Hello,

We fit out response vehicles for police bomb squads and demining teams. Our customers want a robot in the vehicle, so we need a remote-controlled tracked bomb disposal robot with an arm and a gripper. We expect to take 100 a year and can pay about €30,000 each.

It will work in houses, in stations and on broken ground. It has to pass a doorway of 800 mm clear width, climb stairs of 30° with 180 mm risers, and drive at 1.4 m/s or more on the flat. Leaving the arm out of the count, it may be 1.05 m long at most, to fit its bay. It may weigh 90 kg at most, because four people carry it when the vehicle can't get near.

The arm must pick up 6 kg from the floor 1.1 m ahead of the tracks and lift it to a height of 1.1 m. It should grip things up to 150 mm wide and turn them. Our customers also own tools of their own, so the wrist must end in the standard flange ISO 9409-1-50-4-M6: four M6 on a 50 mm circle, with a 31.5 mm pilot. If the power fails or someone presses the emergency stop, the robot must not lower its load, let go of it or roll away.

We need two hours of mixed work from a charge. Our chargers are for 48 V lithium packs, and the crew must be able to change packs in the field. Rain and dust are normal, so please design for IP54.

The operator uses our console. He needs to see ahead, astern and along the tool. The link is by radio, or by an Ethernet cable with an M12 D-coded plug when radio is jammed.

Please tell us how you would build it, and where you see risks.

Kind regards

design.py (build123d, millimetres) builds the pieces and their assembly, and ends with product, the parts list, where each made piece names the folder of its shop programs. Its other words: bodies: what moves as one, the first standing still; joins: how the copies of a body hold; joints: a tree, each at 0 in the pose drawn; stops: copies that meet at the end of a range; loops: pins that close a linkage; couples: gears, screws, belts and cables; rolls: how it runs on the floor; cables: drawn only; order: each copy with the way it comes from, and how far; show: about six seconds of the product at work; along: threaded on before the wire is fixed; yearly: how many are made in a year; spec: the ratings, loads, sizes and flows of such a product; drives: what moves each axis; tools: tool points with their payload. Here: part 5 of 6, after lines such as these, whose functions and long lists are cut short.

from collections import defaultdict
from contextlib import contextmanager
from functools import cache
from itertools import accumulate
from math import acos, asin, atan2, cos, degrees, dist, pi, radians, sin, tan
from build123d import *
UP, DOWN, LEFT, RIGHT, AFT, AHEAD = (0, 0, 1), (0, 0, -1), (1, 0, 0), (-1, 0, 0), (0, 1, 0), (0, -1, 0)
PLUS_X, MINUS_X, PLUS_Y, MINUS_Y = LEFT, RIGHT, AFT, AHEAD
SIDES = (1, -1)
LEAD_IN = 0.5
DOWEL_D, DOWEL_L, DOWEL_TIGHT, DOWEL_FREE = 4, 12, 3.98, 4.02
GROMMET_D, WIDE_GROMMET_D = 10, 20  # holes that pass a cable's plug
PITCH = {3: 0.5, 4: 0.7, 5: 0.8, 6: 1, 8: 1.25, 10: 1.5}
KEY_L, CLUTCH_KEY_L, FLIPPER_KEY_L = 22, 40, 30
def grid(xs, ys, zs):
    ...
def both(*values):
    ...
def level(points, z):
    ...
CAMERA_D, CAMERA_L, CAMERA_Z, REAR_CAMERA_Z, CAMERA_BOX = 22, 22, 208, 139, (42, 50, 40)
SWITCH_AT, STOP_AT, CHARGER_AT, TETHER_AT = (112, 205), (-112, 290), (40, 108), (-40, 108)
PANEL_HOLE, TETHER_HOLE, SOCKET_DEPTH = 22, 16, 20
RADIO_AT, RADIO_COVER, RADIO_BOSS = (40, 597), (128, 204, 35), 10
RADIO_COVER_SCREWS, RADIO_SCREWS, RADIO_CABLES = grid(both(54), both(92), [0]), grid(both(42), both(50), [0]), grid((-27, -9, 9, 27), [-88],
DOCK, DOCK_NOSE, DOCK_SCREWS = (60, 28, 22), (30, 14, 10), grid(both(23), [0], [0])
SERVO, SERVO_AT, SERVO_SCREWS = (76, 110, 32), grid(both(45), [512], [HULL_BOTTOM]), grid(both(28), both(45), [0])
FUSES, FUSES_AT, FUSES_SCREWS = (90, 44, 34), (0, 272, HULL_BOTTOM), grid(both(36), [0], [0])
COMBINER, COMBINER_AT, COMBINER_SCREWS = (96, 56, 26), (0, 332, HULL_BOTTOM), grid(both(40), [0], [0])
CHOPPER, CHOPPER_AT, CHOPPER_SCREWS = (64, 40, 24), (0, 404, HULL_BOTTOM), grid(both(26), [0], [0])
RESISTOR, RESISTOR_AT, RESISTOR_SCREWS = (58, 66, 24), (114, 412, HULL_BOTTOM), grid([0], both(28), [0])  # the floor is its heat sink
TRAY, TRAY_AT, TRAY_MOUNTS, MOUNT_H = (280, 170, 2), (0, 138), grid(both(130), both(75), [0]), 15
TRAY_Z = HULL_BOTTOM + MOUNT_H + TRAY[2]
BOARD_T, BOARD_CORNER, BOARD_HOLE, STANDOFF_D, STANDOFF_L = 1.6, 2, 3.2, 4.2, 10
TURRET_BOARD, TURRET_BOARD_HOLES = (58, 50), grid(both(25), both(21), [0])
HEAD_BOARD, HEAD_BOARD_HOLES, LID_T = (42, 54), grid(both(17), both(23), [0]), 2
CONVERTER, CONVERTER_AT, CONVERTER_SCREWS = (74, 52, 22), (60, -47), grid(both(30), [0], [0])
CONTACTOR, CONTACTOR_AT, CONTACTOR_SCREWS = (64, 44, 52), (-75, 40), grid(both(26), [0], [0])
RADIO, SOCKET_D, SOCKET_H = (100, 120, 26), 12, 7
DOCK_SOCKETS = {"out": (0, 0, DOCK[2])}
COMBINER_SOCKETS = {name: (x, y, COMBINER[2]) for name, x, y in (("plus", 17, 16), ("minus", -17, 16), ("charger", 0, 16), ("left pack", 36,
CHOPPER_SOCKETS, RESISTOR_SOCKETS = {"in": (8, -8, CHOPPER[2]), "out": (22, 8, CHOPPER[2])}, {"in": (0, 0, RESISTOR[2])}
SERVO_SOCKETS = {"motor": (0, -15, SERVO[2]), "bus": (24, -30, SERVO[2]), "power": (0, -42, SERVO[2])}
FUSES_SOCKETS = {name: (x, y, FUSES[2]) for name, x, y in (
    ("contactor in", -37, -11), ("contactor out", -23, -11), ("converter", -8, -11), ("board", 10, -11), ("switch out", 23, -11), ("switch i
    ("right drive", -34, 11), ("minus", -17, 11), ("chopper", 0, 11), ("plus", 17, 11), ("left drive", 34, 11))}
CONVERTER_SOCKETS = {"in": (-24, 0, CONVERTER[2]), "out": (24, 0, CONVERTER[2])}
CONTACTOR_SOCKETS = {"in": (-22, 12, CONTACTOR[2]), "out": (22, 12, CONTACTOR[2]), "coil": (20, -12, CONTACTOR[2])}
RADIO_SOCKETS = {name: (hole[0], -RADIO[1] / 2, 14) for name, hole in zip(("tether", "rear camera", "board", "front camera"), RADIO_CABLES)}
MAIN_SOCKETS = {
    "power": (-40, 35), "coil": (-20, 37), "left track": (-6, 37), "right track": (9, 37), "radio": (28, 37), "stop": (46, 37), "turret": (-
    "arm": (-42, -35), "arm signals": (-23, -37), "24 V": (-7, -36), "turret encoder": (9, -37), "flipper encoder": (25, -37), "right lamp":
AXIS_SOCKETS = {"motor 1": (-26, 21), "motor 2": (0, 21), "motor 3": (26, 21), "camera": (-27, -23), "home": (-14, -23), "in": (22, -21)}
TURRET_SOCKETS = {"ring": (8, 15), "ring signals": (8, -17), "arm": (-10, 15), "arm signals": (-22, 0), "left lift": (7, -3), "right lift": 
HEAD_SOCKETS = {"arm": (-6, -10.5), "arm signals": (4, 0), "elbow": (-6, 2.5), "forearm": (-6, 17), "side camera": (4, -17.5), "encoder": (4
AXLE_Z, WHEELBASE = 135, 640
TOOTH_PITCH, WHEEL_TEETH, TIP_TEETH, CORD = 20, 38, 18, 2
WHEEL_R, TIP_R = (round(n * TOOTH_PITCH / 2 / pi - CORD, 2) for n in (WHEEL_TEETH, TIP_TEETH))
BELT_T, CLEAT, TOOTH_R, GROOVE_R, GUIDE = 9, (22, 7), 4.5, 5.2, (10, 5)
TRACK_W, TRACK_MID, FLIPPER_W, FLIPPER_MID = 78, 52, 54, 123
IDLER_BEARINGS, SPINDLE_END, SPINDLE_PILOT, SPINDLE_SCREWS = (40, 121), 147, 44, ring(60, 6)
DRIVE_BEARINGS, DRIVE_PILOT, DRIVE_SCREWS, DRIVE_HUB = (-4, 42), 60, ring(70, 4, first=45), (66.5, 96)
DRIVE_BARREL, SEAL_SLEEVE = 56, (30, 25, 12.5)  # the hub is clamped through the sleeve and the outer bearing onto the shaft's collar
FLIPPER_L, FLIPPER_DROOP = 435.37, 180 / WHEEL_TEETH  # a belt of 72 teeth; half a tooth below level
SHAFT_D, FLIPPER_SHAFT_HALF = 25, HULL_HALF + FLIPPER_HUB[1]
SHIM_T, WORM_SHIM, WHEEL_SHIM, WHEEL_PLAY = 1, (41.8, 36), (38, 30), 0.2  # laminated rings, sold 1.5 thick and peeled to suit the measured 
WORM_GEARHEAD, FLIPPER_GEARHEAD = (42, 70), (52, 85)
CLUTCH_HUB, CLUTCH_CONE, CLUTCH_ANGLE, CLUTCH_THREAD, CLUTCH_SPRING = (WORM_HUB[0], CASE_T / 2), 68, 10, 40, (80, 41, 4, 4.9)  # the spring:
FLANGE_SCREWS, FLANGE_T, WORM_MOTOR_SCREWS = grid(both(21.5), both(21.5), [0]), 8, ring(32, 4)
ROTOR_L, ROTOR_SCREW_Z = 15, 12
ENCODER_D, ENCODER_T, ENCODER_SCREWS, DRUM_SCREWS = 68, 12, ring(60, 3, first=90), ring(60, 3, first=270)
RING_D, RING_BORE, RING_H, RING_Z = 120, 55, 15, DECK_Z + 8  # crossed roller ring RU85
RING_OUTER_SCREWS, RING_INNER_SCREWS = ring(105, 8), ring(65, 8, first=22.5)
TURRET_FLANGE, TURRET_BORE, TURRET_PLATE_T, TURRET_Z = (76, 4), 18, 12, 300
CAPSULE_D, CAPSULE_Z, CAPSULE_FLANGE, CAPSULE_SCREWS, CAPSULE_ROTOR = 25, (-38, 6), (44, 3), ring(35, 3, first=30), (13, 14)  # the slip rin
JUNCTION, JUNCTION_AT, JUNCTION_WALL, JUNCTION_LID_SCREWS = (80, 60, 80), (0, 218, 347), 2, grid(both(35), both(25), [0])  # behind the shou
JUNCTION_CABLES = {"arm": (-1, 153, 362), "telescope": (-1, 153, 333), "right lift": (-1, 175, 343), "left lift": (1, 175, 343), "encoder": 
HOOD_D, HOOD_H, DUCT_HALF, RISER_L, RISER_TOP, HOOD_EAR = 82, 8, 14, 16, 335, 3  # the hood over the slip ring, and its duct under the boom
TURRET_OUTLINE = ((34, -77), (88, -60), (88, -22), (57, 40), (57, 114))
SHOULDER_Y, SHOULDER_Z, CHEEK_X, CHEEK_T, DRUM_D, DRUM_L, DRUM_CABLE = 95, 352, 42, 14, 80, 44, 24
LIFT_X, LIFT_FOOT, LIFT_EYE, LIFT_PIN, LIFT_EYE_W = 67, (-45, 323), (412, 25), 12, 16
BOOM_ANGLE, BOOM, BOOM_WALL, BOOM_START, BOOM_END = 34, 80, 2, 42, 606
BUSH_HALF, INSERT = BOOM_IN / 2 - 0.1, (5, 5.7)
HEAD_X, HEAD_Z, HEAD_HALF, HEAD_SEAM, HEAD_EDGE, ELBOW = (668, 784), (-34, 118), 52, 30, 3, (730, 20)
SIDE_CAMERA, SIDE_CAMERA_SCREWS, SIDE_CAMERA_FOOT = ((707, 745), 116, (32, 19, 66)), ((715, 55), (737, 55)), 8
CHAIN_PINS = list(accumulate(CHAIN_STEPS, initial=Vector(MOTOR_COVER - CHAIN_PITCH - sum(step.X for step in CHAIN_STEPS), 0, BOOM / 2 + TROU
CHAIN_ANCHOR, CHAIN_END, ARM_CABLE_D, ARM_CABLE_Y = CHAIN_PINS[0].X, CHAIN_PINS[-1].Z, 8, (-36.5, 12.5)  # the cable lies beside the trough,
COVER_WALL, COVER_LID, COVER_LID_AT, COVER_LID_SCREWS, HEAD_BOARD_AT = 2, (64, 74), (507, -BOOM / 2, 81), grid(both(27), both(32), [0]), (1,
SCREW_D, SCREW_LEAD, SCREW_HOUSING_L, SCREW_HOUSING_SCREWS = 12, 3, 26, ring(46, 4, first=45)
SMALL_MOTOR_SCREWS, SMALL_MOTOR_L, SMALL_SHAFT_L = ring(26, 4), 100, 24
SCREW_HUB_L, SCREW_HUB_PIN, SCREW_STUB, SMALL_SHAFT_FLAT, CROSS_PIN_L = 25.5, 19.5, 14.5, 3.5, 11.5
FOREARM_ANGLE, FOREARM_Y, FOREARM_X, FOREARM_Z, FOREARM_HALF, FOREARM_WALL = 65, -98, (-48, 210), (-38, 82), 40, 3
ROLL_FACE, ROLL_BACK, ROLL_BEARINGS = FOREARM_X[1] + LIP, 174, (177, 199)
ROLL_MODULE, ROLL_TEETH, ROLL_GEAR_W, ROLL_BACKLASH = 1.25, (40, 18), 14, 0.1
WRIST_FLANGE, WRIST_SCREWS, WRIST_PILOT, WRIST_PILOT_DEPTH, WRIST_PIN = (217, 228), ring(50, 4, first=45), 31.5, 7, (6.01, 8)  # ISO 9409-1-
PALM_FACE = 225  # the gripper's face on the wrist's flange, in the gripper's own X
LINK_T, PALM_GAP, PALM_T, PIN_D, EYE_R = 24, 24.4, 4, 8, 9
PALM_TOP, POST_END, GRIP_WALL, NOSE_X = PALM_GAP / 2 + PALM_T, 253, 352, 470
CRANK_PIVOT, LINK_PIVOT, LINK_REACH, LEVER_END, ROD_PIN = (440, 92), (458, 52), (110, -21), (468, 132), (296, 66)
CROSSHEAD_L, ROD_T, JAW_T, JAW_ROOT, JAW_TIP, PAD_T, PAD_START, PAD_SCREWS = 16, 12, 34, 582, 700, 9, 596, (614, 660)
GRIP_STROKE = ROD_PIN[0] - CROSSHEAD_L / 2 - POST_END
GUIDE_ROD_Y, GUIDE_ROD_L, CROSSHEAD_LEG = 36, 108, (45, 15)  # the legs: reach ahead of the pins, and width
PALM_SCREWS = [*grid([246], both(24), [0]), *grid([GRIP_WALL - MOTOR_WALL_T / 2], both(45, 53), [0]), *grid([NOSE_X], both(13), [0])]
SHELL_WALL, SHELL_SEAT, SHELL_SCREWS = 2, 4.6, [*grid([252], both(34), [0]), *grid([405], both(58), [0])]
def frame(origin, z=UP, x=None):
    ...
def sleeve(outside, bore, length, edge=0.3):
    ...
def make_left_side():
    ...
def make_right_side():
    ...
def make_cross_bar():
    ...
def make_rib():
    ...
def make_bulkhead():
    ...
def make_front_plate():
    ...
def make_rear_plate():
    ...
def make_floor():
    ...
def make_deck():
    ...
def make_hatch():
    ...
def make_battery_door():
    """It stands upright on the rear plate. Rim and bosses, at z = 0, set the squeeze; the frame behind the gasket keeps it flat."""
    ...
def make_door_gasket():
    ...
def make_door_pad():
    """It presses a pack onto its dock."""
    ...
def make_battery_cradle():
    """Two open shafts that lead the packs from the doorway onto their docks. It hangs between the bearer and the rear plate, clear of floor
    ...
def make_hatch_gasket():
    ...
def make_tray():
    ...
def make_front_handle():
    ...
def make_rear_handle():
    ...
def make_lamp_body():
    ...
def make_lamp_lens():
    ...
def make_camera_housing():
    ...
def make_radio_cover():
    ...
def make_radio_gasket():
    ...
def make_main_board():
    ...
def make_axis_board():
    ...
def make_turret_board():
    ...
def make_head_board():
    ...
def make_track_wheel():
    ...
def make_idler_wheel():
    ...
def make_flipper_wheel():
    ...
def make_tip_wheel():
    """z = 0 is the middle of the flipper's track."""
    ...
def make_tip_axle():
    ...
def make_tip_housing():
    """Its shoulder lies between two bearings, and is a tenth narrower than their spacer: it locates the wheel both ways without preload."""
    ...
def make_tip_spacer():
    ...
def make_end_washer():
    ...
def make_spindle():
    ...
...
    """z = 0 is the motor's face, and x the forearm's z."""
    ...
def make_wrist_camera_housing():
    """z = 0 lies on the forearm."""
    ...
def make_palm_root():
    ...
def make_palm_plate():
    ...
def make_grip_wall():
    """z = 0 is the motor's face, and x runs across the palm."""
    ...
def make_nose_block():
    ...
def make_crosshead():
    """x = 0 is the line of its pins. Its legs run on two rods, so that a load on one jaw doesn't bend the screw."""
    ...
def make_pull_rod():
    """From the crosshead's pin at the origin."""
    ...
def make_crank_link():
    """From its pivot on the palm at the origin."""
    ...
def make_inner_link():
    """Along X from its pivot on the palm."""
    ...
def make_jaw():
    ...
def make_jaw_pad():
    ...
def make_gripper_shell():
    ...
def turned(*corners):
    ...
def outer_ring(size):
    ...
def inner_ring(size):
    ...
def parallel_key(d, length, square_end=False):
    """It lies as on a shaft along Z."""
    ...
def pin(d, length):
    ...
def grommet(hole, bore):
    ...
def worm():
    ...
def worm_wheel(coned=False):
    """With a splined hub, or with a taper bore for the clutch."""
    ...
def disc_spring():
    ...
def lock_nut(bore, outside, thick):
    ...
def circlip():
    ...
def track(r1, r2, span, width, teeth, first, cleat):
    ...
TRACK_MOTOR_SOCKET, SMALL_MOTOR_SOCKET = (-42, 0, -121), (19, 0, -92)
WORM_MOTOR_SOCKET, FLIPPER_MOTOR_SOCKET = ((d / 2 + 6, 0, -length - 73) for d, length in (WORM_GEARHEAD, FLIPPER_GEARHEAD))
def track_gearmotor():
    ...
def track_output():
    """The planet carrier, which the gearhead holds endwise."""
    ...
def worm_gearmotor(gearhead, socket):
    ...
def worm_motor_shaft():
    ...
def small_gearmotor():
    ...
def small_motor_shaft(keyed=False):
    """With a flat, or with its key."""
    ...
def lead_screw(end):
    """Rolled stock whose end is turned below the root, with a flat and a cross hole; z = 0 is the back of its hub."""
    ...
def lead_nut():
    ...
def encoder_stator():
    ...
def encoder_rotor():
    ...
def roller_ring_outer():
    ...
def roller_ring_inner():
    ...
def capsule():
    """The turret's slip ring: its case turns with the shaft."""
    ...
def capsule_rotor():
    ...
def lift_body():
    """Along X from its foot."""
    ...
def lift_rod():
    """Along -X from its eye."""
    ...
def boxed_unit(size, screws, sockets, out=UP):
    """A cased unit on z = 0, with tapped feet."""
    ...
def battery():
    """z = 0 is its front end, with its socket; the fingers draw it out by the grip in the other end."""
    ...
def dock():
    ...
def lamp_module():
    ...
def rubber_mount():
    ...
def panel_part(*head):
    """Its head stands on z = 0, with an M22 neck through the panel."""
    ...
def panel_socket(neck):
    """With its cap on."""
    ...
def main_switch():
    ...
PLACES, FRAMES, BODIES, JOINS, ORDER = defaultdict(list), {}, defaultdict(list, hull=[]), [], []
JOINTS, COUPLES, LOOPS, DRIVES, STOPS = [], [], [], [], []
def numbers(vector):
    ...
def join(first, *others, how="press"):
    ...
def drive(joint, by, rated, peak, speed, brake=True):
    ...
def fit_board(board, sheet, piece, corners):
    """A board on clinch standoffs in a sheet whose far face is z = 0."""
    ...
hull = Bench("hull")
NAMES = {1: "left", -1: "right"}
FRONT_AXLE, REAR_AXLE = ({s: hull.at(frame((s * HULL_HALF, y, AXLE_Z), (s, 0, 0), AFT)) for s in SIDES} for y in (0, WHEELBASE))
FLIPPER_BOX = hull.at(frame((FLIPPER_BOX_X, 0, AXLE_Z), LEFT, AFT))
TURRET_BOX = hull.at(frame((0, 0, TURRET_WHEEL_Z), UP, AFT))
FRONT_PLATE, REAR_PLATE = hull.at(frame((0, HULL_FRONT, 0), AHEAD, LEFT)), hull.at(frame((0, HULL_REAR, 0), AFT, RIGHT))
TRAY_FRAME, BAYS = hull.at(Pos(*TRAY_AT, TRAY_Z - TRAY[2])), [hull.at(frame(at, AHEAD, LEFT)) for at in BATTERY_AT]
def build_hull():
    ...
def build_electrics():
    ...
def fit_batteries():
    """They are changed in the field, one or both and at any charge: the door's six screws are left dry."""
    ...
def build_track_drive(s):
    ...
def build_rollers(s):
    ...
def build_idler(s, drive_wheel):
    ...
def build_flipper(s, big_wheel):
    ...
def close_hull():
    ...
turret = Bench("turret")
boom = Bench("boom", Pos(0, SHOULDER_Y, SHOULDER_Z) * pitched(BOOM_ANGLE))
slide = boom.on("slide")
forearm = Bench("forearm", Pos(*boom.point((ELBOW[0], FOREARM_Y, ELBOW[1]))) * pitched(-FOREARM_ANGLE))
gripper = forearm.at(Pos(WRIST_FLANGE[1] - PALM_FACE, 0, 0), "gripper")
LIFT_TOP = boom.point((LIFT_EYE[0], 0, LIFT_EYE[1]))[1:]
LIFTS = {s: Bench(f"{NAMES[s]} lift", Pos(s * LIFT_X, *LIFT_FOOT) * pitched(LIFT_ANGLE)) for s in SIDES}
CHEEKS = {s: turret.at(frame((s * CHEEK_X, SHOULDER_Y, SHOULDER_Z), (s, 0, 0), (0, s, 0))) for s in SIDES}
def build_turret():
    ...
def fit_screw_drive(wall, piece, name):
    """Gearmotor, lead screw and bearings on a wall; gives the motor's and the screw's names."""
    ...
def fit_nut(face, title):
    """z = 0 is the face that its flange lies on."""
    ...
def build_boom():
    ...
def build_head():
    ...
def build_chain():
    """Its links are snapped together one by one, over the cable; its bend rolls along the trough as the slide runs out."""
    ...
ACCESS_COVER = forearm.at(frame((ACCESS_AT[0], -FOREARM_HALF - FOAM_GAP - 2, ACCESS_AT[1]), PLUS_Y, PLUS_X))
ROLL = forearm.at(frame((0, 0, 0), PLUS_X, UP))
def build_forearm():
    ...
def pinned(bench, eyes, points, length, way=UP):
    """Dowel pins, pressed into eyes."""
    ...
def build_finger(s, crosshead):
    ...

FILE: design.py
def build_gripper():
    root = gripper.put("Palm root", way=PLUS_X, travel=30)
    gripper.screws("Cap M6x16", on_roll(WRIST_SCREWS, PALM_FACE + 8), PLUS_X)
    head = gripper.at(Pos(ROD_PIN[0], 0, 0), "crosshead")
    with gripper.group("palm", PLUS_X, 60):
        motor, screw_ = fit_screw_drive(gripper.at(frame((GRIP_WALL, 0, 0), MINUS_X, PLUS_Y)), "Grip wall", "grip")
        join("Grip wall-1", *gripper.each("Guide rod", grid([GRIP_WALL], both(GUIDE_ROD_Y), [0]), MINUS_X, 30))
        with head.group("crosshead", MINUS_X, 110):
            crosshead = head.put("Crosshead")
            for x, out in ((CROSSHEAD_LEG[0] - 12, PLUS_X), (12 - CROSSHEAD_L / 2, MINUS_X)):
                join(crosshead, *head.each("Bush 8x12", grid([x], both(GUIDE_ROD_Y), [0]), out, 20))
            nut = fit_nut(head.at(frame((CROSSHEAD_L / 2, 0, 0), PLUS_X, PLUS_Y)), "Grip")
        pads = [build_finger(s, crosshead) for s in SIDES]
        gripper.put("Nose block", way=UP, travel=50)
        plates = [gripper.at(Rot(turn, 0, 0)).put("Palm plate", Pos(0, 0, PALM_GAP / 2), UP, 40) for turn in (0, 180)]
        for s in SIDES:
            gripper.screws("Button M4x12", level(PALM_SCREWS[2:], s * PALM_TOP), (0, 0, s))
        pinned(gripper, plates, [(x, s * y) for x, y in (CRANK_PIVOT, LINK_PIVOT) for s in SIDES], 32)
    for turn in (0, 180):
        face = gripper.at(Rot(turn, 0, 0))
        face.screws("Button M4x12", level(PALM_SCREWS[:2], PALM_TOP), UP)
        face.put("Gripper shell", travel=60)
        face.each("Cap screw M3x8", level(SHELL_SCREWS, PALM_TOP + SHELL_SEAT), UP, 70)
    gripper.joint("grip", "crosshead", MINUS_X, (ROD_PIN[0], 0, 0), "slide", range=[0, GRIP_STROKE])
    STOPS.extend([{"joint": "grip", "at": 0, "between": pads}, {"joint": "grip", "at": GRIP_STROKE, "between": [crosshead, root]}])
    COUPLES.append({"follows": "grip screw", "drive": "grip", "ratio": -360 / SCREW_LEAD, "between": [screw_, nut], "unit": True})
    drive("grip", motor, 1900, 2800, 5, brake=False)  # 250 N a jaw when shut, 550 when open; the screw locks itself


def close_junctions():
    """Each board rides on its lid, and is plugged up in the hand before that is screwed on."""
    turret_lid, head_lid = turret.at(frame(JUNCTION_AT, AHEAD, LEFT)), slide.at(frame(COVER_LID_AT, PLUS_Y, PLUS_X))
    for mouth, piece, board, at, corners, screws in ((turret_lid, "Junction lid", "Turret board", (0, 0), TURRET_BOARD_HOLES, JUNCTION_LID_SCREWS),
                                                     (head_lid, "Cover lid", "Head board", HEAD_BOARD_AT, HEAD_BOARD_HOLES, COVER_LID_SCREWS)):
        lid = mouth.at(Pos(0, 0, -LID_T))
        with lid.group(piece.lower(), DOWN, 15):
            fit_board(lid.at(Pos(*at)), lid.put(piece), board, corners)
        lid.each("Tapping screw", screws, DOWN, 25)


build_electrics()
build_hull()
for side_ in SIDES:
    drive_wheel_ = build_track_drive(side_)
    build_rollers(side_)
    build_flipper(side_, build_idler(side_, drive_wheel_))
close_hull()
build_turret()
build_boom()
build_head()
build_chain()
build_forearm()
build_gripper()
close_junctions()
fit_batteries()

# ---------------------------------------------------------------- cables

#   48 V, 60 A: two 8 Ah packs, each through the 30 A fuse in its dock (2 x 4 mm2) and an ideal diode in the combiner, so that neither can feed the other. From there,
#     single cores of 10 mm2 go to the fuse block, the main switch, and back to the block's bus bar. From it, 5 A go to the main board.
#     The charger's socket reaches the packs through the combiner's fuse of 10 A and its blocking diodes: it is never live, and its plug doesn't fit the tether's socket.
#   48 V drive rail, 60 A, 10 mm2: through the contactor, whose coil the main board feeds by way of the stop button. From it, 30 A go to each track drive (4 mm2),
#     5 A to the converter, and 20 A to the main board, which fuses 8 A for the flippers, 7 A each for turret and elbow, and 5 A for lift and telescope. All brakes close when it drops.
#     The brake chopper hangs on this rail by 30 A (2 x 2.5 mm2). From 57 V it puts up to 1.6 kW into its resistor: 100 J in a stop, and 200 W down a stair.
#   24 V, 5 A: the converter, through a fuse of 5 A on the main board, to the bridges of the axis board.
#   12 V, 3 A, from the main board, live through a stop: radio, lamps, the hull's cameras and encoders, and through a fuse of 1 A those of the arm and the axis board's controller.
#   The arm cable: 48 V, 24 V and their returns in 0.75 mm2, 12 V, CAN, and a pair for each of the two cameras. It passes the turret by the slip ring.
# Drivers and inputs
#   Track motors, their brakes and encoders: one track drive each, by one hybrid cable with 3 x 2.5 mm2; each drive has a CAN cable to the main board.
#   Flipper and turret motors with their brakes: built-in drives, on 48 V and CAN from the main board.
#   Lift actuators and telescope motor: built-in drives with absolute position, on 48 V and CAN from the turret board in the junction box, as is the shoulder's encoder.
#     The actuators run as a pair: both stop if they differ by 1 mm.
#   Elbow motor with its brake and built-in drive, elbow encoder, side camera and forearm: from the head board in the motor cover, where the arm cable ends.
#   Roll motor, its brake, and the grip motor by way of the wrist's slip ring: the three bridges of the axis board, 1.7 A each and 2.7 at peak; their encoders in the same cables.
#     The wrist's home switch and camera have sockets there. The grip is homed empty on its open stop, and its count is stored, as the screw locks itself.
#   Ring encoders: CAN. Cameras: a pair each to the radio's four video inputs. Tether: the radio's Ethernet port. There is no fan.
# Stability
#   Before each move the controller works out the centre of mass, from the absolute encoders of flippers, turret, shoulder, telescope and elbow and from the hull's tilt. It counts 6 kg
#     in the gripper unless that stands open. It refuses a move that brings the plumb line within 50 of a tipping edge, and ramps the tracks so that braking takes half the margin at most.
#     With under 100 of margin it drives at 0.2 m/s at most, from which even the brakes can't throw it over.
#   With the gripper open, no pose is refused on level ground. With 6 kg, the telescope in and the flippers stowed, the tool reaches 0.85 m ahead near the ground, 0.7 m at any height, and 1.1 m to the side.
#     Further ahead, the flippers are set down in front first: at the full reach of 1.5 m the centre of mass is then 340 behind their tips.
CABLES = []


def plug(copy, point, way, lead):
    """A socket on a copy, and the first corner in front of it."""
    return FRAMES[copy].run(point, tuple(Vector(point) + Vector(way).normalized() * lead))


def unit_plug(copy, point, lead, way=UP):
    return plug(copy, tuple(Vector(point) + Vector(way) * SOCKET_H), way, lead)


def board_plug(board, name, lead):
    sockets = {"Main": MAIN_SOCKETS, "Axis": AXIS_SOCKETS, "Turret": TURRET_SOCKETS, "Head": HEAD_SOCKETS}[board]
    return plug(f"{board} board-1", (*sockets[name], BOARD_T), UP, lead)


def encoder_plug(number, angle, lead):
    way = (cos(radians(angle)), sin(radians(angle)), 0)
    return plug(f"Ring encoder-{number}", (way[0] * ENCODER_D / 2, way[1] * ENCODER_D / 2, ENCODER_T / 2), way, lead)


def cable(d, *runs, bend=3.3):
    """From the plug in the first run to the plug in the last; each corner is rounded by so many diameters."""
    corners = [corner for run in runs[:-1] for corner in run] + runs[-1][::-1]
    spots = [p for _, p in corners]
    legs = [b - a for a, b in zip(spots, spots[1:])]
    wants = [0, *(bend * d * tan(radians(a.get_angle(b)) / 2) for a, b in zip(legs, legs[1:])), 0]
    shares = [min(1, 0.98 * leg.length / (a + b or 1)) for leg, a, b in zip(legs, wants, wants[1:])]
    through = [(corners[0][0], spots[0], legs[0])]
    for k, (body, spot) in enumerate(corners[1:-1], 1):
        reach = wants[k] * min(shares[k - 1:k + 1])
        through += [(body, spot - legs[k - 1].normalized() * reach, legs[k - 1])] * (reach > 0.5) + [(body, spot + legs[k].normalized() * reach, legs[k])]
    through.append((corners[-1][0], spots[-1], legs[-1]))
    CABLES.append({"d": d, "finish": "black rubber", "through": [[body, [round(v, 2) for v in p], numbers(way.normalized())] for body, p, way in through]})


def wire_hull():
    fuses = lambda name, lead: unit_plug("Fuse block-1", FUSES_SOCKETS[name], lead)
    main = lambda name, lead: board_plug("Main", name, lead)
    combiner = lambda name, lead: unit_plug("Pack combiner-1", COMBINER_SOCKETS[name], lead)
    panel = lambda copy, lead: plug(copy, (0, 0, -SOCKET_DEPTH), DOWN, lead)
    radio = lambda name: unit_plug("Radio-1", RADIO_SOCKETS[name], 21, MINUS_Y) + hull.run(*grid([RADIO_AT[0] + RADIO_SOCKETS[name][0]], (RADIO_AT[1] + RADIO_CABLES[0][1], 430), [241]))  # over the cradle
    tail = lambda x, z: hull.run((x, 672, z), (x, 590, z + 8))  # between the track motors, and under the bearer
    for k, s in enumerate(SIDES, 1):
        side, servo = NAMES[s], f"Track drive-{k}"
        cable(10, unit_plug(f"Pack dock-{k}", DOCK_SOCKETS["out"], 20), combiner(f"{side} pack", 99))
        cable(10, fuses(f"{side} drive", 36), hull.run((s * 56, 348, 155)), unit_plug(servo, SERVO_SOCKETS["power"], 38))
        cable(11, unit_plug(servo, SERVO_SOCKETS["motor"], 50), plug(f"Track gearmotor-{k}", TRACK_MOTOR_SOCKET, MINUS_X, 26))
        cable(4, main(f"{side} track", 30 - 3 * s), hull.run((74 + 3 * s, 236, 135 - 3 * s), (74 + 3 * s, 425, 135 - 3 * s)), unit_plug(servo, SERVO_SOCKETS["bus"], 18 - 3 * s))
        cable(3, plug(f"Lamp module-{k}", (0, 0, 0), DOWN, 38), hull.run((s * 70, -67, 176), (s * 70, 124, 176)) if s < 0 else hull.run((66, -67, 180), (66, 70, 160)), main(f"{side} lamp", 50))
    for way, y, lead in (("in", 4, 112), ("out", -4, 96)):
        cable(7, plug("Main switch-1", (-8, y, -28), MINUS_X, 40), fuses(f"switch {way}", lead))
        cable(7, fuses(f"contactor {way}", 64), unit_plug("Contactor-1", CONTACTOR_SOCKETS[way], 29))
    for pole in ("plus", "minus"):
        cable(7, combiner(pole, 34), fuses(pole, 26))
    cable(6, fuses("converter", 80), hull.run((-14, 215, 199)), unit_plug("Converter-1", CONVERTER_SOCKETS["in"], 75))
    cable(9, fuses("board", 34), main("power", 48))
    cable(6, panel("Charger socket-1", 12), tail(-8, 108), hull.run((-3, 545, 122), (-3, 500, 145)), combiner("charger", 34))
    cable(7, fuses("chopper", 44), unit_plug("Brake chopper-1", CHOPPER_SOCKETS["in"], 54))
    cable(7, unit_plug("Brake chopper-1", CHOPPER_SOCKETS["out"], 60), unit_plug("Brake resistor-1", RESISTOR_SOCKETS["in"], 60))
    cable(5, unit_plug("Converter-1", CONVERTER_SOCKETS["out"], 20), main("24 V", 39))
    cable(3, main("coil", 64), unit_plug("Contactor-1", CONTACTOR_SOCKETS["coil"], 15))
    cable(4, main("stop", 55), hull.run((105, 262, 182), (STOP_AT[0] + 50, 310, 196)), plug("Stop button-1", (0, 0, -34), DOWN, 30))
    cable(6, main("flippers", 83), plug("Flipper gearmotor-1", FLIPPER_MOTOR_SOCKET, PLUS_X, 22))
    cable(6, main("turret", 50), hull.run((-32, 205, 155)), plug("Worm gearmotor-1", WORM_MOTOR_SOCKET, PLUS_X, 46))
    cable(3.5, main("flipper encoder", 25), hull.run((82, 60, 169)), encoder_plug(1, 120, 14))
    cable(3.5, main("turret encoder", 48), encoder_plug(2, 180, 20))
    cable(5, main("radio", 30), hull.run((108, 236, 135), (100, 350, 232)), radio("board"))
    cable(4, plug("Camera-1", (0, 0, 0), DOWN, 32), hull.run((66, -66, 208), (70, 50, 215), (72, 190, 214), (78, 250, 214), (112, 350, 241)), radio("front camera"))
    cable(4, plug("Camera-2", (0, 0, 0), DOWN, 190), hull.run((14, 430, 174)), radio("rear camera"))
    cable(4, panel("Tether socket-1", 12), tail(8, 108), hull.run((4, 545, 122), (6, 430, 160)), radio("tether"))
    for d, name, y, z in ((ARM_CABLE_D, "arm", 2.2, 162), (4, "arm signals", -4.2, 153)):
        cable(d, main(name, z - TRAY_Z - STANDOFF_L), hull.run((0, y, ROTOR_END), (0, y, z)))

def wire_arm():
    def junction(name, lead, reach):
        """From the turret board through the box's wall, as far as reach from the middle."""
        s, y, z = JUNCTION_CABLES[name]
        return board_plug("Turret", name, lead) + turret.run((s * (JUNCTION[0] / 2 - 8), y, z), (s * reach, y, z))

    riser, neck = TURRET_OUTLINE[-1][1] + RISER_L / 2, RISER_TOP - 6
    for d, name, x, bow in ((5, "ring", -4, [(0, 166, 350)]), (4, "ring signals", 4, [])):  # loose leads, laid flat in the duct
        cable(d, plug("Turret slip ring-1", (x, 2, CAPSULE_Z[1]), (0, 1, 0.8), 9.6), turret.run((x, riser, TURRET_Z + 3), (x, riser + 4, neck), (x, 152, neck), *bow), board_plug("Turret", name, 26))
    (out, back), beside, low = ARM_CABLE_Y, BOOM / 2 + 6, CHAIN_PINS[0].Z
    in_chain = [corner for k, spot in enumerate(CHAIN_PINS[:-1], 1) for corner in boom.on(f"chain {k}").run((spot.X, back, spot.Z))]
    cable(ARM_CABLE_D, junction("arm", 52, 76), boom.run((10, -76, 12), (98, -49, 50), (160, out, beside), (CHAIN_ANCHOR, out, beside), (CHAIN_ANCHOR + 60, out, low), (CHAIN_ANCHOR + 60, back, low)),
          in_chain, slide.run((CHAIN_PINS[-1].X, back, CHAIN_END), (COVER_LID_AT[0] + HEAD_BOARD_AT[0] + HEAD_SOCKETS["arm"][0], back, CHAIN_END)), board_plug("Head", "arm", 12), bend=3)
    for k, s in enumerate(SIDES, 1):
        cable(5, junction(f"{NAMES[s]} lift", 31, LIFT_X), turret.run(*grid([s * LIFT_X], (106, 45), [307])), plug(f"Lift actuator-{k}", (17, 0, 48), MINUS_X, 30))
    cable(5, junction("telescope", 53, 60), turret.run((-60, 122, 314), (-19, 122, 314), (-19, 128, 340)), boom.run((-BOOM_CABLE[2], *BOOM_CABLE[1:]), (45, *BOOM_CABLE[1:])), plug("Telescope gearmotor-1", (0, 0, -SMALL_MOTOR_L), DOWN, 16))
    cable(3.5, junction("encoder", 53, CHEEK_X + CHEEK_T + DRUM_CABLE), plug("Ring encoder-3", (23, 0, ENCODER_T), UP, 12))
    head = lambda name, lead: board_plug("Head", name, lead)
    cable(6, head("elbow", 18), plug("Worm gearmotor-2", (WORM_MOTOR_SOCKET[0] - 2, 0, WORM_MOTOR_SOCKET[2] - 6), DOWN, 21))
    cable(3, head("encoder", 16), slide.run((530, -6, 52), (640, *HEAD_CABLE[1:])), slide.run((ELBOW[0] - 24, HEAD_CABLE[1], ELBOW[1] + 24), (696, *HEAD_CABLE[1:])))
    (loop_x, loop_z), (camera_x, camera_z) = (at for at, _ in COVER_CABLES)
    arm_x, arm_y = sum(SIDE_CAMERA[0]) / 2, HEAD_HALF + SIDE_CAMERA[1] - 18
    cable(3, head("side camera", 12), slide.run((516, -6, 112), (545, 0, 112), (600, 26, 104), (camera_x, 22, camera_z), (camera_x, HEAD_HALF + 12, camera_z), (685, HEAD_HALF + 12, 44), (arm_x, HEAD_HALF + 12, 44), (arm_x, arm_y - 30, 59)),
          plug("Camera-3", (0, 0, 0), DOWN, 10))
    # The loop under the boom pays out round the forearm's tail, in the forearm's middle plane
    cable(7, head("forearm", 45), slide.run((540, 17, 58), (loop_x, 17, loop_z), (loop_x, 66, loop_z), (608, 66, -4), (598, 52, -62), (560, 18, -112), (548, -40, -92), (590, FOREARM_Y, -20)),
          forearm.run((*FOREARM_CABLE[:2], -80), (*FOREARM_CABLE[:2], -10)), board_plug("Axis", "in", 42))
    wrist = lambda name, lead: board_plug("Axis", name, lead)
    cable(4, wrist("motor 1", 22), forearm.run((20, -6, 71)), plug("Roll gearmotor-1", SMALL_MOTOR_SOCKET, PLUS_X, 16))
    cable(3, wrist("motor 3", 26), forearm.run((20, 20, 36)), plug("Roll gearmotor-1", (0, 6, -SMALL_MOTOR_L), DOWN, 10))
    cable(4, wrist("motor 2", 28), forearm.run((66, -4, 4)), plug("Slip ring-1", (0, 0, -28), DOWN, 24))
    cable(3, wrist("home", 12), forearm.run((70, -20, -19)), plug("Home switch-1", (0, 0, 0), DOWN, 24))
    cable(3, wrist("camera", 12), forearm.run((60, -22, 68), (150, 0, 68), (WRIST_CAMERA_CABLE[0] + 2, 0, 68)), plug("Camera-4", (0, 0, 0), (-1, 0, -0.4), 10))
    cable(3, plug("Slip ring rotor-1", (0, 0, 15), UP, 86), gripper.run((242, 0, 21), (290, 19, 22), (325, 19, 28.5), (400, 19, 28.5), (424, 0, 31)), plug("Grip gearmotor-1", SMALL_MOTOR_SOCKET, PLUS_X, 12))


wire_hull()
wire_arm()

# ---------------------------------------------------------------- parts list

BLACK, GREY, ANODISED, STEEL, BRONZE, RUBBER, PLASTIC = "#27292c paint", "#3a3b3c paint", "#27292c anodised", "blackened steel", "bronze", "#34332f rubber", "#27292c plastic"
ALUMINIUM, HARD_ALUMINIUM, SHEET, SHAFT_STEEL, ACETAL = "aluminium 6061-T6", "aluminium 7075-T6", "aluminium 5052-H32", "alloy steel 42CrMo4", "acetal (POM)"
MADE = {
    (ALUMINIUM, BLACK): ("Left side", "Right side", "Floor", "Deck", "Hatch", "Battery door", "Front handle", "Rear handle", "Lamp body", "Track wheel", "Idler wheel", "Flipper wheel", "Tip wheel",
                         "Drive housing", "Roller carrier", "Jack block", "Track jack block", "Fork spacer", "Flipper fork", "Turret base", "Left cheek", "Right cheek", "Shoulder drum", "Shoulder cap", "Boom tube", "Boom root",
                         "Head", "Head lid", "Forearm tube", "Roll housing", "Roll retainer", "Palm root"),
    (ALUMINIUM, ANODISED): ("Cross bar", "Rib", "Bulkhead", "Spindle spacer", "Tip housing", "Worm case", "Worm cap", "Motor flange", "Motor wall", "Screw housing", "Slide tube", "Neck", "Elbow doubler", "Roll bridge", "Grip wall", "Nose block"),
    (ALUMINIUM, GREY): ("Hub cap",),
    (HARD_ALUMINIUM, GREY): ("Flipper plate",),
    (HARD_ALUMINIUM, BLACK): ("Drive hub", "Flipper hub", "Turret plate", "Lift clevis", "Saddle"),
    (HARD_ALUMINIUM, ANODISED): ("Spindle", "Roller axle", "Hub washer", "Turret shaft", "Nut plate", "Roll shaft", "Palm plate", "Crosshead", "Pull rod", "Crank link", "Inner link", "Jaw", "Jaw pad"),
    (SHEET, BLACK): ("Front plate", "Rear plate", "Junction lid", "Wiper frame", "Cover lid", "Access cover"),
    (SHEET, "aluminium"): ("Tray",),
    (SHEET, "#747b88 paint"): ("Name plate",),
    (SHAFT_STEEL, STEEL): ("Drive shaft", "Flipper shaft", "Clutch hub", "Shoulder pin", "Elbow shaft", "Screw hub", "Roll gear", "Roll pinion"),
    ("stainless steel 303", "stainless steel"): ("Tip axle", "Tip spacer", "End washer", "Shoulder spacer", "Roll spacer"),
    (ACETAL, PLASTIC): ("Camera housing", "Roller", "Boom bush", "Stop strip", "Piston", "Forearm cap", "Wrist camera housing"),
    ("PA12", PLASTIC): ("Battery cradle", "Radio cover", "Slip ring stay", "Junction box", "Motor cover", "Side camera arm", "Gripper shell"),
    ("acrylic", "clear"): ("Lamp lens",),
    ("rubber EPDM", "black rubber"): ("Boom wiper", "Chain seal"),
    ("foam", "black rubber"): ("Hatch gasket", "Radio gasket", "Access gasket", "Door gasket", "Door pad"),  # closed-cell EPDM
    ("FR4", "green plastic"): ("Main board", "Axis board", "Turret board", "Head board")}


def thread(d, start, end, male=False, pitch=None):
    return {"male": male, "d": d, "pitch": pitch or PITCH[d], "from": list(start), "to": list(end)}


def threads(points, d, depth):
    """Tapped holes that run from points along Z."""
    return [thread(d, p, (*p[:2], p[2] + depth)) for p in points]


def bought(name, finish=None, grams=None, tapped_holes=None, material=None):
    return {key: value for key, value in (("bought", name), ("finish", finish), ("grams", grams), ("threads", tapped_holes), ("material", material)) if value}


def small_drive(title, name):
    return {f"{title} gearmotor": bought(name, "steel", 340, threads(SMALL_MOTOR_SCREWS, 3, -8)), f"{title} gearmotor shaft": bought(name, "steel", 15)}


def screw_set(title, end, grams):
    name = f"rolled stainless lead screw Tr12x3 x {end - SCREW_STUB:g}, one end turned to 8, with bronze flange nut"
    return {f"{title} screw": bought(name, "steel", grams, material="stainless steel 304"), f"{title} nut": bought(name, BRONZE, 50, material="phosphor bronze")}


PANEL_THREAD = [thread(PANEL_HOLE, (0, 0, 0), (0, 0, -16), True, 1)]
TELESCOPE_SCREW_L, GRIP_SCREW_L = 264.5, 88.5
STANDARDS = {"Cap": "ISO4762", "Button": "ISO7380", "Sunk": "ISO10642", "Set": "ISO4026", "Hex": "ISO4017"}
BEARING_NAMES = {  # with the grams of the outer and the inner part
    "6001": ("sealed ball bearing 6001-2RS", 15, 7), "6003": ("sealed ball bearing 6003-2RS", 26, 13), "6005": ("sealed ball bearing 6005-2RS", 53, 27), "6006": ("sealed ball bearing 6006-2RS", 78, 38),
    "6008": ("sealed ball bearing 6008-2RS", 125, 65), "7001": ("sealed angular contact bearing 7001-2RS", 15, 6), "32004": ("tapered roller bearing 32004", 55, 45)}
TRACK_MOTOR = "brushless motor 48 V 400 W with planetary gear 24:1, spring brake and encoder"
WORM_MOTOR = "brushless servo gearmotor 42 mm 48 V 200 W 159:1, 15 N m, with brake and built-in CAN drive"
FLIPPER_MOTOR = "brushless servo gearmotor 52 mm 48 V 320 W 126:1, 30 N m, with brake and built-in CAN drive"
WORM_SET = "worm reducer set, centres 63, module 3, 30:1: hardened and ground worm with hollow input, throated wheel of CuAl10Ni with finished bore"
ACTUATOR = "electric linear actuator 48 V 70 W 2500 N, 150 stroke, self-locking, IP66, with position sensor and built-in CAN drive for running in pairs"
CHAIN, TURRET_SLIP_RING = "energy chain 40 x 19, pitch 17, to open, with end brackets and guide trough", "capsule slip ring 25 mm, 6 x 8 A and 8 x 2 A"
ENCODER, SLIP_RING, ROLLER_RING = "absolute ring encoder 25 bore, 17 bit, CAN", "capsule slip ring 22 mm, 6 x 3 A", "crossed roller bearing RU85 UU"
BOUGHT = {
    **{name: bought(f"{STANDARDS[name.split()[0]]} {name.split()[2]}", STEEL) for name in PLACES if name.split()[0] in STANDARDS},
    **{f"Bearing {size} {which}": bought(name, "steel", grams) for size, (name, *rings) in BEARING_NAMES.items() for which, grams in zip(("outer", "inner"), rings)},
    **{f"Key {size}": bought(f"parallel key DIN 6885 A {size}", "steel", material="steel C45") for size in ("8x7x40", "6x6x22", "6x6x14")},
    "Key 8x7x30": bought("parallel key DIN 6885 AB 8x7x30", "steel", material="steel C45"),
    **{f"Seal {size}": bought(f"shaft seal {size}x7 NBR", "black rubber", 8, material="rubber NBR") for size in ("25x35", "30x40", "36x47")},
    **{f"Pin 8x{length}": bought(f"ISO2338 8x{length}") for length in (24, 32)},
    **{f"Bush 8x{length}": bought(f"bronze plain bush 8x10x{length}", BRONZE, material="phosphor bronze") for length in (12, 24)},
    **{f"Shoulder screw 12x{n}": bought(f"shoulder screw ISO 7379 12x{n} M10", STEEL, tapped_holes=[thread(10, (0, 0, -n), (0, 0, -n - 16), True)], material=SHAFT_STEEL) for n in (16, 25)},
    **small_drive("Telescope", "brushless servo gearmotor 32 mm 48 V 40 W 21:1 with multi-turn encoder and built-in CAN drive"),
    **small_drive("Roll", "DC motor 32 mm 24 V 40 W with reinforced planetary gear 318:1, 8 N m and 12 at peak, brake and encoder"),
    **small_drive("Grip", "sealed DC motor 32 mm 24 V 40 W with planetary gear 66:1 and encoder, IP65"),
    **screw_set("Telescope", TELESCOPE_SCREW_L, 165), **screw_set("Grip", GRIP_SCREW_L, 47),
    "Tapping screw": bought("TAPPING 3.9x13", STEEL), "Washer M8": bought("ISO7089 M8"), "Washer M4": bought("ISO7089 M4"),
    "Insert": bought(f"INSERT M4x{INSERT[1]}"), "Clinch nut": bought("CLINCH M5"), "Standoff": bought(f"STANDOFF M3x{STANDOFF_L}"),
    "Shaft bush": bought("bronze plain bush 25x28x20", BRONZE, material="phosphor bronze"), "Flanged bush": bought("bronze flanged bush 25x28x21.5", BRONZE, material="phosphor bronze"),
    "Lock nut KM8": bought("lock nut DIN 981 KM8, self-locking", "steel", 80, [thread(40, (0, 0, 0), (0, 0, 9), pitch=1.5)]),
    "Lock nut KM4": bought("lock nut DIN 981 KM4, self-locking", "steel", 19, [thread(20, (0, 0, 0), (0, 0, 6), pitch=1)]),
    "Circlip": bought("circlip DIN 471 25x1.2", STEEL, material="spring steel") | {"flexible": True},
    "End cover": bought("end cover seal 47x4 NBR", "black rubber", 12, material="rubber NBR"),
    "Worm end cover": bought("end cover seal 32x7 NBR", "black rubber", 7, material="rubber NBR"),
    "Roll seal": bought("shaft seal 30x40x4 NBR", "black rubber", 4, material="rubber NBR"),
    "Seal sleeve": bought("hardened and ground inner ring LR 25x30x12.5", "steel", material="bearing steel 100Cr6"),
    "Worm shim": bought("laminated shim ring 36x42x1.5, peels in layers of 0.025", "steel", material="stainless steel 304"),
    "Wheel shim": bought("laminated shim ring 30x38x1.5, peels in layers of 0.05", "steel", material="stainless steel 304"),
    "Track": bought("corded rubber track belt, pitch 20, 78 x 2040, with cleats and guide rib", RUBBER, 2500, material="rubber NR"),
    "Flipper track": bought("corded rubber track belt, pitch 20, 54 x 1440, with cleats and guide rib", RUBBER, 1230, material="rubber NR"),
    "Track gearmotor": bought(TRACK_MOTOR, "steel", 2700, threads(DRIVE_SCREWS, 6, -16)), "Track gearmotor hub": bought(TRACK_MOTOR, "steel", 150),
    "Worm gearmotor": bought(WORM_MOTOR, "steel", 880, threads(WORM_MOTOR_SCREWS, 4, -9)), "Worm gearmotor shaft": bought(WORM_MOTOR, "steel", 50),
    "Flipper gearmotor": bought(FLIPPER_MOTOR, "steel", 1450, threads(WORM_MOTOR_SCREWS, 4, -9)), "Flipper gearmotor shaft": bought(FLIPPER_MOTOR, "steel", 50),
    "Worm": bought(WORM_SET, "steel", 420, material="case-hardening steel 16MnCr5"), "Worm wheel": bought(WORM_SET, BRONZE, 720), "Clutch wheel": bought(WORM_SET, BRONZE, 460),
    "Disc spring": bought("disc spring DIN 2093 80x41x4, 6.2 high when free", STEEL, 116, material="spring steel"),
    "Dowel": bought(f"ISO2338 {DOWEL_D}x{DOWEL_L}"), "Cross pin": bought(f"hardened pin 3 m6 x {CROSS_PIN_L}", "steel", material="bearing steel 100Cr6"),
    "Guide rod": bought(f"hardened and ground stainless shaft 8 h6 x {GUIDE_ROD_L}", "steel", material="stainless steel 420"),
    "Pinion bush": bought("bronze plain bush 15x17x20", BRONZE, material="phosphor bronze"),
    "Jaw facing": bought("ribbed rubber matting 4 mm, NBR 70 Shore A, cut to 104 x 34", "black rubber", material="rubber NBR"),
    "Drain plug": bought("sintered drain and breather plug M5", STEEL, 2, [thread(5, (0, 0, 0), (0, 0, -6), True)]),
    "Home switch": bought("inductive proximity sensor 4 mm, 12 V, NPN", "steel", 3),
    "Turret slip ring": bought(TURRET_SLIP_RING, PLASTIC, 50), "Turret slip ring rotor": bought(TURRET_SLIP_RING, PLASTIC, 10),
    "Lift actuator": bought(ACTUATOR, BLACK, 1000), "Lift rod": bought(ACTUATOR, "chrome", 250),
    "Ring encoder": bought(ENCODER, "blue plastic", 60), "Encoder rotor": bought(ENCODER, "steel", 25, [thread(3, (16, 0, ROTOR_SCREW_Z), (SHAFT_D / 2, 0, ROTOR_SCREW_Z))]),
    "Turret ring outer": bought(ROLLER_RING, "steel", 600), "Turret ring inner": bought(ROLLER_RING, "steel", 400, threads(RING_INNER_SCREWS, 5, RING_H)),
    "Slip ring": bought(SLIP_RING, PLASTIC, 25), "Slip ring rotor": bought(SLIP_RING, PLASTIC, 5),
    "Chain trough": bought(CHAIN, BLACK, 110), **{f"Chain {name}": bought(CHAIN, PLASTIC, grams) for name, grams in (("anchor", 8), ("link", 6), ("run", 72), ("bracket", 10))},
    "Battery": bought("slide-in lithium battery pack 48 V 8 Ah with protection board and thermistor", "blue plastic", 2300),
    "Pack dock": bought("blind-mate connector 60 V 40 A with floating contacts and a 30 A fuse", PLASTIC, 40, threads(DOCK_SCREWS, 4, 9)),
    "Pack combiner": bought("dual ideal-diode combiner 72 V 2 x 40 A, with a charging input through a 10 A fuse and two blocking diodes", "aluminium", 160, threads(COMBINER_SCREWS, 4, 9)),
    "Brake chopper": bought("brake chopper (shunt regulator) 30 A, set to 57 V", "aluminium", 70, threads(CHOPPER_SCREWS, 4, 9)),
    "Brake resistor": bought("thick-film braking resistor 2 ohm 300 W, for a heat sink", PLASTIC, 85, threads(RESISTOR_SCREWS, 4, 9)),
    "Track drive": bought("brushless servo drive 48 V 30 A, CAN, with brake output", "aluminium", 300, threads(SERVO_SCREWS, 4, 9)),
    "Fuse block": bought("fuse block and bus bar 58 V: 60 A main, 3 x 30 A, 20 A, 2 x 5 A", PLASTIC, 150, threads(FUSES_SCREWS, 4, 9)),
    "Converter": bought("DC/DC converter 48 V to 24 V 120 W", "aluminium", 150, threads(CONVERTER_SCREWS, 4, 9)),
    "Contactor": bought("contactor 48 V 80 A with precharge", PLASTIC, 200, threads(CONTACTOR_SCREWS, 4, 9)),
    "Radio": bought("radio and video link 12 V 10 W with four AHD video inputs, Ethernet port and patch aerials", "aluminium", 350, threads(RADIO_SCREWS, 4, 9)),
    "Grommet": bought("slit cable grommet 10 mm, rubber, for cables of 3 to 7", "black rubber", 0.4, material="rubber EPDM"),  # without the membrane that grips the cable
    "Wide grommet": bought("slit cable grommet 20 mm, rubber, for cables of 3 to 8", "black rubber", 2, material="rubber EPDM"),
    "Rubber mount": bought("rubber mount 15 x 15, M4 both ends", "black rubber", 8, [*threads([(0, 0, 0)], 4, 6.5), *threads([(0, 0, MOUNT_H)], 4, -6.5)]),
    "Camera": bought("sealed AHD camera 22 mm, 12 V, 1.5 W, video on one twisted pair", "#11151c plastic", 25), "Lamp module": bought("LED module 12 V 6 W with seven lenses", "white plastic", 25),
    "Main switch": bought("battery isolator switch 48 V 100 A, IP67", "#c8261c plastic", 70, PANEL_THREAD),
    "Stop button": bought("emergency stop button 22 mm, IP67", "#c8261c plastic", 45, PANEL_THREAD),
    "Charger socket": bought("sealed panel socket 22 mm, 3 poles, 20 A, keyed, with cap", PLASTIC, 35, [thread(PANEL_HOLE, (0, 0, 0), (0, 0, -12), True, 1)]),
    "Tether socket": bought("sealed Ethernet panel socket M12, D-coded, for a hole of 16, with cap", "steel", 20, [thread(TETHER_HOLE, (0, 0, 0), (0, 0, -12), True, 1.5)]),
    "Tether nut": bought("panel nut M16x1.5", PLASTIC, 3, [thread(TETHER_HOLE, (0, 0, 0), (0, 0, 5), pitch=1.5)]),
    "Panel nut": bought("panel nut M22x1", PLASTIC, 5, [thread(PANEL_HOLE, (0, 0, 0), (0, 0, 5), pitch=1)])}
PIECES = {name: {"folder": name.lower().replace(" ", "_"), "material": material, "finish": finish} for (material, finish), names in MADE.items() for name in names} | BOUGHT
PIECES["Spindle"]["threads"] = [thread(40, (0, 0, IDLER_BEARINGS[1] + 16.5), (0, 0, SPINDLE_END), True, 1.5)]
PIECES["Clutch hub"]["threads"] = [thread(CLUTCH_THREAD, (0, 0, 16.5), (0, 0, CLUTCH_HUB[1]), True, 1.5)]
PIECES["Roll shaft"]["threads"] = [thread(20, (0, 0, ROLL_BACK - ROLL_GEAR_W - 9), (0, 0, ROLL_BACK - ROLL_GEAR_W - 2.5), True, 1)]


def copies(name, shape):
    return [place * shape for place in PLACES[name]]


if __name__ == "__main__":
    assembly = Compound(children=[
        *copies("Floor", make_floor()),  # Floor
        *copies("Tray", make_tray()),  # Tray
        *copies("Main board", make_main_board()),  # Main board
        *copies("Axis board", make_axis_board()),  # Axis board
        *copies("Turret board", make_turret_board()),  # Turret board
        *copies("Head board", make_head_board()),  # Head board
        *copies("Cross bar", make_cross_bar()),  # Cross bar
        *copies("Rib", make_rib()),  # Rib
        *copies("Bulkhead", make_bulkhead()),  # Bulkhead
        *copies("Left side", make_left_side()),  # Left side
        *copies("Worm case", make_worm_case()),  # Worm case
        *copies("Clutch hub", make_clutch_hub()),  # Clutch hub
        *copies("Worm cap", make_worm_cap()),  # Worm cap
        *copies("Motor flange", make_motor_flange()),  # Motor flange
        *copies("Right side", make_right_side()),  # Right side
        *copies("Flipper shaft", make_flipper_shaft()),  # Flipper shaft
        *copies("Drive housing", make_drive_housing()),  # Drive housing
        *copies("Drive shaft", make_drive_shaft()),  # Drive shaft
        *copies("Track wheel", make_track_wheel()),  # Track wheel
        *copies("Idler wheel", make_idler_wheel()),  # Idler wheel
        *copies("Drive hub", make_drive_hub()),  # Drive hub
        *copies("End washer", make_end_washer()),  # End washer
        *copies("Roller carrier", make_roller_carrier()),  # Roller carrier
        *copies("Roller axle", make_roller_axle()),  # Roller axle
        *copies("Roller", make_roller()),  # Roller
        *copies("Jack block", make_jack_block()),  # Jack block
        *copies("Track jack block", make_track_jack_block()),  # Track jack block
        *copies("Spindle", make_spindle()),  # Spindle
        *copies("Spindle spacer", make_spindle_spacer()),  # Spindle spacer
        *copies("Flipper wheel", make_flipper_wheel()),  # Flipper wheel
        *copies("Flipper plate", make_flipper_plate()),  # Flipper plate
        *copies("Flipper hub", make_flipper_hub()),  # Flipper hub
        *copies("Fork spacer", make_fork_spacer()),  # Fork spacer
        *copies("Flipper fork", make_flipper_fork()),  # Flipper fork
        *copies("Tip wheel", make_tip_wheel()),  # Tip wheel
        *copies("Tip axle", make_tip_axle()),  # Tip axle
        *copies("Tip housing", make_tip_housing()),  # Tip housing
        *copies("Tip spacer", make_tip_spacer()),  # Tip spacer
        *copies("Hub washer", make_hub_washer()),  # Hub washer
        *copies("Hub cap", make_hub_cap()),  # Hub cap
        *copies("Front plate", make_front_plate()),  # Front plate
        *copies("Camera housing", make_camera_housing()),  # Camera housing
        *copies("Lamp body", make_lamp_body()),  # Lamp body
        *copies("Lamp lens", make_lamp_lens()),  # Lamp lens
        *copies("Rear plate", make_rear_plate()),  # Rear plate
        *copies("Deck", make_deck()),  # Deck
        *copies("Turret base", make_turret_base()),  # Turret base
        *copies("Front handle", make_front_handle()),  # Front handle
        *copies("Hatch gasket", make_hatch_gasket()),  # Hatch gasket
        *copies("Hatch", make_hatch()),  # Hatch
        *copies("Battery cradle", make_battery_cradle()),  # Battery cradle
        *copies("Door gasket", make_door_gasket()),  # Door gasket
        *copies("Door pad", make_door_pad()),  # Door pad
        *copies("Battery door", make_battery_door()),  # Battery door
        *copies("Radio gasket", make_radio_gasket()),  # Radio gasket
        *copies("Radio cover", make_radio_cover()),  # Radio cover
        *copies("Rear handle", make_rear_handle()),  # Rear handle
        *copies("Turret shaft", make_turret_shaft()),  # Turret shaft
        *copies("Slip ring stay", make_slip_ring_stay()),  # Slip ring stay
        *copies("Turret plate", make_turret_plate()),  # Turret plate
        *copies("Junction box", make_junction_box()),  # Junction box
        *copies("Junction lid", make_junction_lid()),  # Junction lid
        *copies("Left cheek", make_left_cheek()),  # Left cheek
        *copies("Lift clevis", make_lift_clevis()),  # Lift clevis
        *copies("Right cheek", make_right_cheek()),  # Right cheek
        *copies("Boom tube", make_boom_tube()),  # Boom tube
        *copies("Saddle", make_saddle()),  # Saddle
        *copies("Motor wall", make_motor_wall()),  # Motor wall
        *copies("Screw hub", make_screw_hub()),  # Screw hub
        *copies("Screw housing", make_screw_housing()),  # Screw housing
        *copies("Piston", make_piston()),  # Piston
        *copies("Slide tube", make_slide_tube()),  # Slide tube
        *copies("Stop strip", make_stop_strip()),  # Stop strip
        *copies("Boom bush", make_boom_bush()),  # Boom bush
        *copies("Boom wiper", make_boom_wiper()),  # Boom wiper
        *copies("Wiper frame", make_wiper_frame()),  # Wiper frame
        *copies("Boom root", make_boom_root()),  # Boom root
        *copies("Shoulder pin", make_shoulder_pin()),  # Shoulder pin
        *copies("Shoulder spacer", make_shoulder_spacer()),  # Shoulder spacer
        *copies("Shoulder drum", make_shoulder_drum()),  # Shoulder drum
        *copies("Shoulder cap", make_shoulder_cap()),  # Shoulder cap
        *copies("Head", make_head()),  # Head
        *copies("Elbow shaft", make_elbow_shaft()),  # Elbow shaft
        *copies("Head lid", make_head_lid()),  # Head lid
        *copies("Name plate", make_name_plate()),  # Name plate
        *copies("Neck", make_neck()),  # Neck
        *copies("Motor cover", make_motor_cover()),  # Motor cover
        *copies("Cover lid", make_cover_lid()),  # Cover lid
        *copies("Chain seal", make_chain_seal()),  # Chain seal
        *copies("Side camera arm", make_side_camera_arm()),  # Side camera arm
        *copies("Forearm tube", make_forearm_tube()),  # Forearm tube
        *copies("Elbow doubler", make_elbow_doubler()),  # Elbow doubler
        *copies("Forearm cap", make_forearm_cap()),  # Forearm cap
        *copies("Roll housing", make_roll_housing()),  # Roll housing
        *copies("Roll shaft", make_roll_shaft()),  # Roll shaft
        *copies("Roll retainer", make_roll_retainer()),  # Roll retainer
        *copies("Roll spacer", make_roll_spacer()),  # Roll spacer
        *copies("Roll gear", make_roll_gear()),  # Roll gear
        *copies("Roll bridge", make_roll_bridge()),  # Roll bridge
        *copies("Roll pinion", make_roll_pinion()),  # Roll pinion
        *copies("Wrist camera housing", make_wrist_camera_housing()),  # Wrist camera housing
        *copies("Access gasket", make_access_gasket()),  # Access gasket
        *copies("Access cover", make_access_cover()),  # Access cover
        *copies("Palm root", make_palm_root()),  # Palm root
        *copies("Grip wall", make_grip_wall()),  # Grip wall
        *copies("Crosshead", make_crosshead()),  # Crosshead
        *copies("Jaw", make_jaw()),  # Jaw
        *copies("Jaw pad", make_jaw_pad()),  # Jaw pad
        *copies("Inner link", make_inner_link()),  # Inner link
        *copies("Crank link", make_crank_link()),  # Crank link
        *copies("Pull rod", make_pull_rod()),  # Pull rod
        *copies("Nose block", make_nose_block()),  # Nose block
        *copies("Palm plate", make_palm_plate()),  # Palm plate
        *copies("Gripper shell", make_gripper_shell()),  # Gripper shell
        *copies("Clinch nut", turned((5, -0.9), (6.4, -0.9), (6.4, 0), (8.7, 0), (8.7, 2), (5, 2))),  # Clinch nut
        *copies("Standoff", sleeve(STANDOFF_D, 3, STANDOFF_L, 0.1)),  # Standoff
        *copies("Converter", boxed_unit(CONVERTER, CONVERTER_SCREWS, CONVERTER_SOCKETS)),  # Converter
        *copies("Contactor", boxed_unit(CONTACTOR, CONTACTOR_SCREWS, CONTACTOR_SOCKETS)),  # Contactor
        *copies("Grommet", grommet(GROMMET_D, 7.6)),  # Grommet
        *copies("Wide grommet", grommet(WIDE_GROMMET_D, ARM_CABLE_D + 0.4)),  # Wide grommet
        *copies("Rubber mount", rubber_mount()),  # Rubber mount
        *copies("Track drive", boxed_unit(SERVO, SERVO_SCREWS, SERVO_SOCKETS)),  # Track drive
        *copies("Fuse block", boxed_unit(FUSES, FUSES_SCREWS, FUSES_SOCKETS)),  # Fuse block
        *copies("Pack combiner", boxed_unit(COMBINER, COMBINER_SCREWS, COMBINER_SOCKETS)),  # Pack combiner
        *copies("Brake chopper", boxed_unit(CHOPPER, CHOPPER_SCREWS, CHOPPER_SOCKETS)),  # Brake chopper
        *copies("Brake resistor", boxed_unit(RESISTOR, RESISTOR_SCREWS, RESISTOR_SOCKETS)),  # Brake resistor
        *copies("Battery", battery()),  # Battery
        *copies("Pack dock", dock()),  # Pack dock
        *copies("Bearing 6005 outer", outer_ring("6005")),  # Bearing 6005 outer
        *copies("Bearing 6005 inner", inner_ring("6005")),  # Bearing 6005 inner
        *copies("Bearing 32004 outer", outer_ring("32004")),  # Bearing 32004 outer
        *copies("Bearing 32004 inner", inner_ring("32004")),  # Bearing 32004 inner
        *copies("Worm", worm()),  # Worm
        *copies("Worm shim", sleeve(*WORM_SHIM, SHIM_T, 0.05)),  # Worm shim
        *copies("Wheel shim", sleeve(*WHEEL_SHIM, SHIM_T, 0.05)),  # Wheel shim
        *copies("Worm wheel", worm_wheel()),  # Worm wheel
        *copies("Clutch wheel", worm_wheel(coned=True)),  # Clutch wheel
        *copies("Disc spring", disc_spring()),  # Disc spring
        *copies("Dowel", pin(DOWEL_D, DOWEL_L)),  # Dowel
        *copies("Flipper gearmotor", worm_gearmotor(FLIPPER_GEARHEAD, FLIPPER_MOTOR_SOCKET)),  # Flipper gearmotor

        *copies("Flipper gearmotor shaft", worm_motor_shaft()),  # Flipper gearmotor shaft
        *copies("Worm gearmotor", worm_gearmotor(WORM_GEARHEAD, WORM_MOTOR_SOCKET)),  # Worm gearmotor
        *copies("Worm gearmotor shaft", worm_motor_shaft()),  # Worm gearmotor shaft
        *copies("Ring encoder", encoder_stator()),  # Ring encoder
        *copies("Encoder rotor", encoder_rotor()),  # Encoder rotor
        *copies("Key 8x7x40", parallel_key(SHAFT_D, CLUTCH_KEY_L)),  # Key 8x7x40
        *copies("Key 8x7x30", parallel_key(SHAFT_D, FLIPPER_KEY_L, square_end=True)),  # Key 8x7x30
        *copies("Circlip", circlip()),  # Circlip
        *copies("Track gearmotor", track_gearmotor()),  # Track gearmotor
        *copies("Track gearmotor hub", track_output()),  # Track gearmotor hub
        *copies("Seal sleeve", sleeve(*SEAL_SLEEVE)),  # Seal sleeve
        *copies("Seal 30x40", sleeve(40.2, SEAL_SLEEVE[0], 7, 0.6)),  # Seal 30x40
        *copies("Key 6x6x22", parallel_key(20, 22)),  # Key 6x6x22
        *copies("Bearing 6001 outer", outer_ring("6001")),  # Bearing 6001 outer
        *copies("Bearing 6001 inner", inner_ring("6001")),  # Bearing 6001 inner
        *copies("Washer M8", sleeve(16, 8.4, 1.6, 0.1)),  # Washer M8
        *copies("Shaft bush", sleeve(28.04, SHAFT_D + 0.06, 20)),  # Shaft bush
        *copies("Seal 25x35", sleeve(35.2, 25, 7, 0.6)),  # Seal 25x35
        *copies("Flanged bush", turned((SHAFT_D + 0.06, -20), (28.04, -20, 0.3), (28.04, 0), (35, 0), (35, 1.7), (SHAFT_D + 0.06, 1.7, 0.3))),  # Flanged bush
        *copies("Bearing 6008 outer", outer_ring("6008")),  # Bearing 6008 outer
        *copies("Bearing 6008 inner", inner_ring("6008")),  # Bearing 6008 inner
        *copies("Lock nut KM8", lock_nut(40, 58, 9)),  # Lock nut KM8
        *copies("Track", track(WHEEL_R, WHEEL_R, WHEELBASE, TRACK_W, 102, TOOTH_PITCH / 2, CLEAT[1])),  # Track
        *copies("Bearing 6003 outer", outer_ring("6003")),  # Bearing 6003 outer
        *copies("Bearing 6003 inner", inner_ring("6003")),  # Bearing 6003 inner
        *copies("Flipper track", track(WHEEL_R, TIP_R, FLIPPER_L, FLIPPER_W, 72, 0, CLEAT[1] - 0.5)),  # Flipper track
        *copies("Camera", turned((0, 0), (CAMERA_D, 0, 0.5), (CAMERA_D, CAMERA_L, 0.5), (15, CAMERA_L), (11, CAMERA_L - 2), (0, CAMERA_L - 1))),  # Camera
        *copies("Lamp module", lamp_module()),  # Lamp module
        *copies("Stop button", panel_part((28, 0), (28, 8), (16, 8), (16, 16), (38, 16), (38, 26, 5), (0, 26))),  # Stop button
        *copies("Panel nut", lock_nut(PANEL_HOLE, 30, 5)),  # Panel nut
        *copies("Charger socket", panel_socket(PANEL_HOLE)),  # Charger socket
        *copies("Tether socket", panel_socket(TETHER_HOLE)),  # Tether socket
        *copies("Tether nut", lock_nut(TETHER_HOLE, 24, 5)),  # Tether nut
        *copies("Main switch", main_switch()),  # Main switch
        *copies("Radio", boxed_unit(RADIO, RADIO_SCREWS, RADIO_SOCKETS, MINUS_Y)),  # Radio
        *copies("Tapping screw", turned((0, -13), (3.9, -13, 1.2), (3.9, 0), (7.5, 0), (7.5, 2.8, 1), (0, 2.8))),  # Tapping screw
        *copies("Turret slip ring", capsule()),  # Turret slip ring
        *copies("Turret slip ring rotor", capsule_rotor()),  # Turret slip ring rotor
        *copies("Turret ring outer", roller_ring_outer()),  # Turret ring outer
        *copies("Turret ring inner", roller_ring_inner()),  # Turret ring inner
        *copies("Telescope gearmotor", small_gearmotor()),  # Telescope gearmotor
        *copies("Telescope gearmotor shaft", small_motor_shaft()),  # Telescope gearmotor shaft
        *copies("Telescope screw", lead_screw(TELESCOPE_SCREW_L)),  # Telescope screw
        *copies("Bearing 7001 outer", outer_ring("7001")),  # Bearing 7001 outer
        *copies("Bearing 7001 inner", inner_ring("7001")),  # Bearing 7001 inner
        *copies("Telescope nut", lead_nut()),  # Telescope nut
        *copies("Cross pin", pin(3, CROSS_PIN_L)),  # Cross pin
        *copies("Drain plug", turned((0, -6), (5, -6, LEAD_IN), (5, 0), (8, 0), (8, 3, 1), (0, 3))),  # Drain plug
        *copies("Nut plate", make_nut_plate()),  # Nut plate
        *copies("Insert", turned((4, -INSERT[1]), (INSERT[0], -INSERT[1]), (INSERT[0], 0), (4, 0))),  # Insert
        *copies("Lift actuator", lift_body()),  # Lift actuator
        *copies("Lift rod", lift_rod()),  # Lift rod
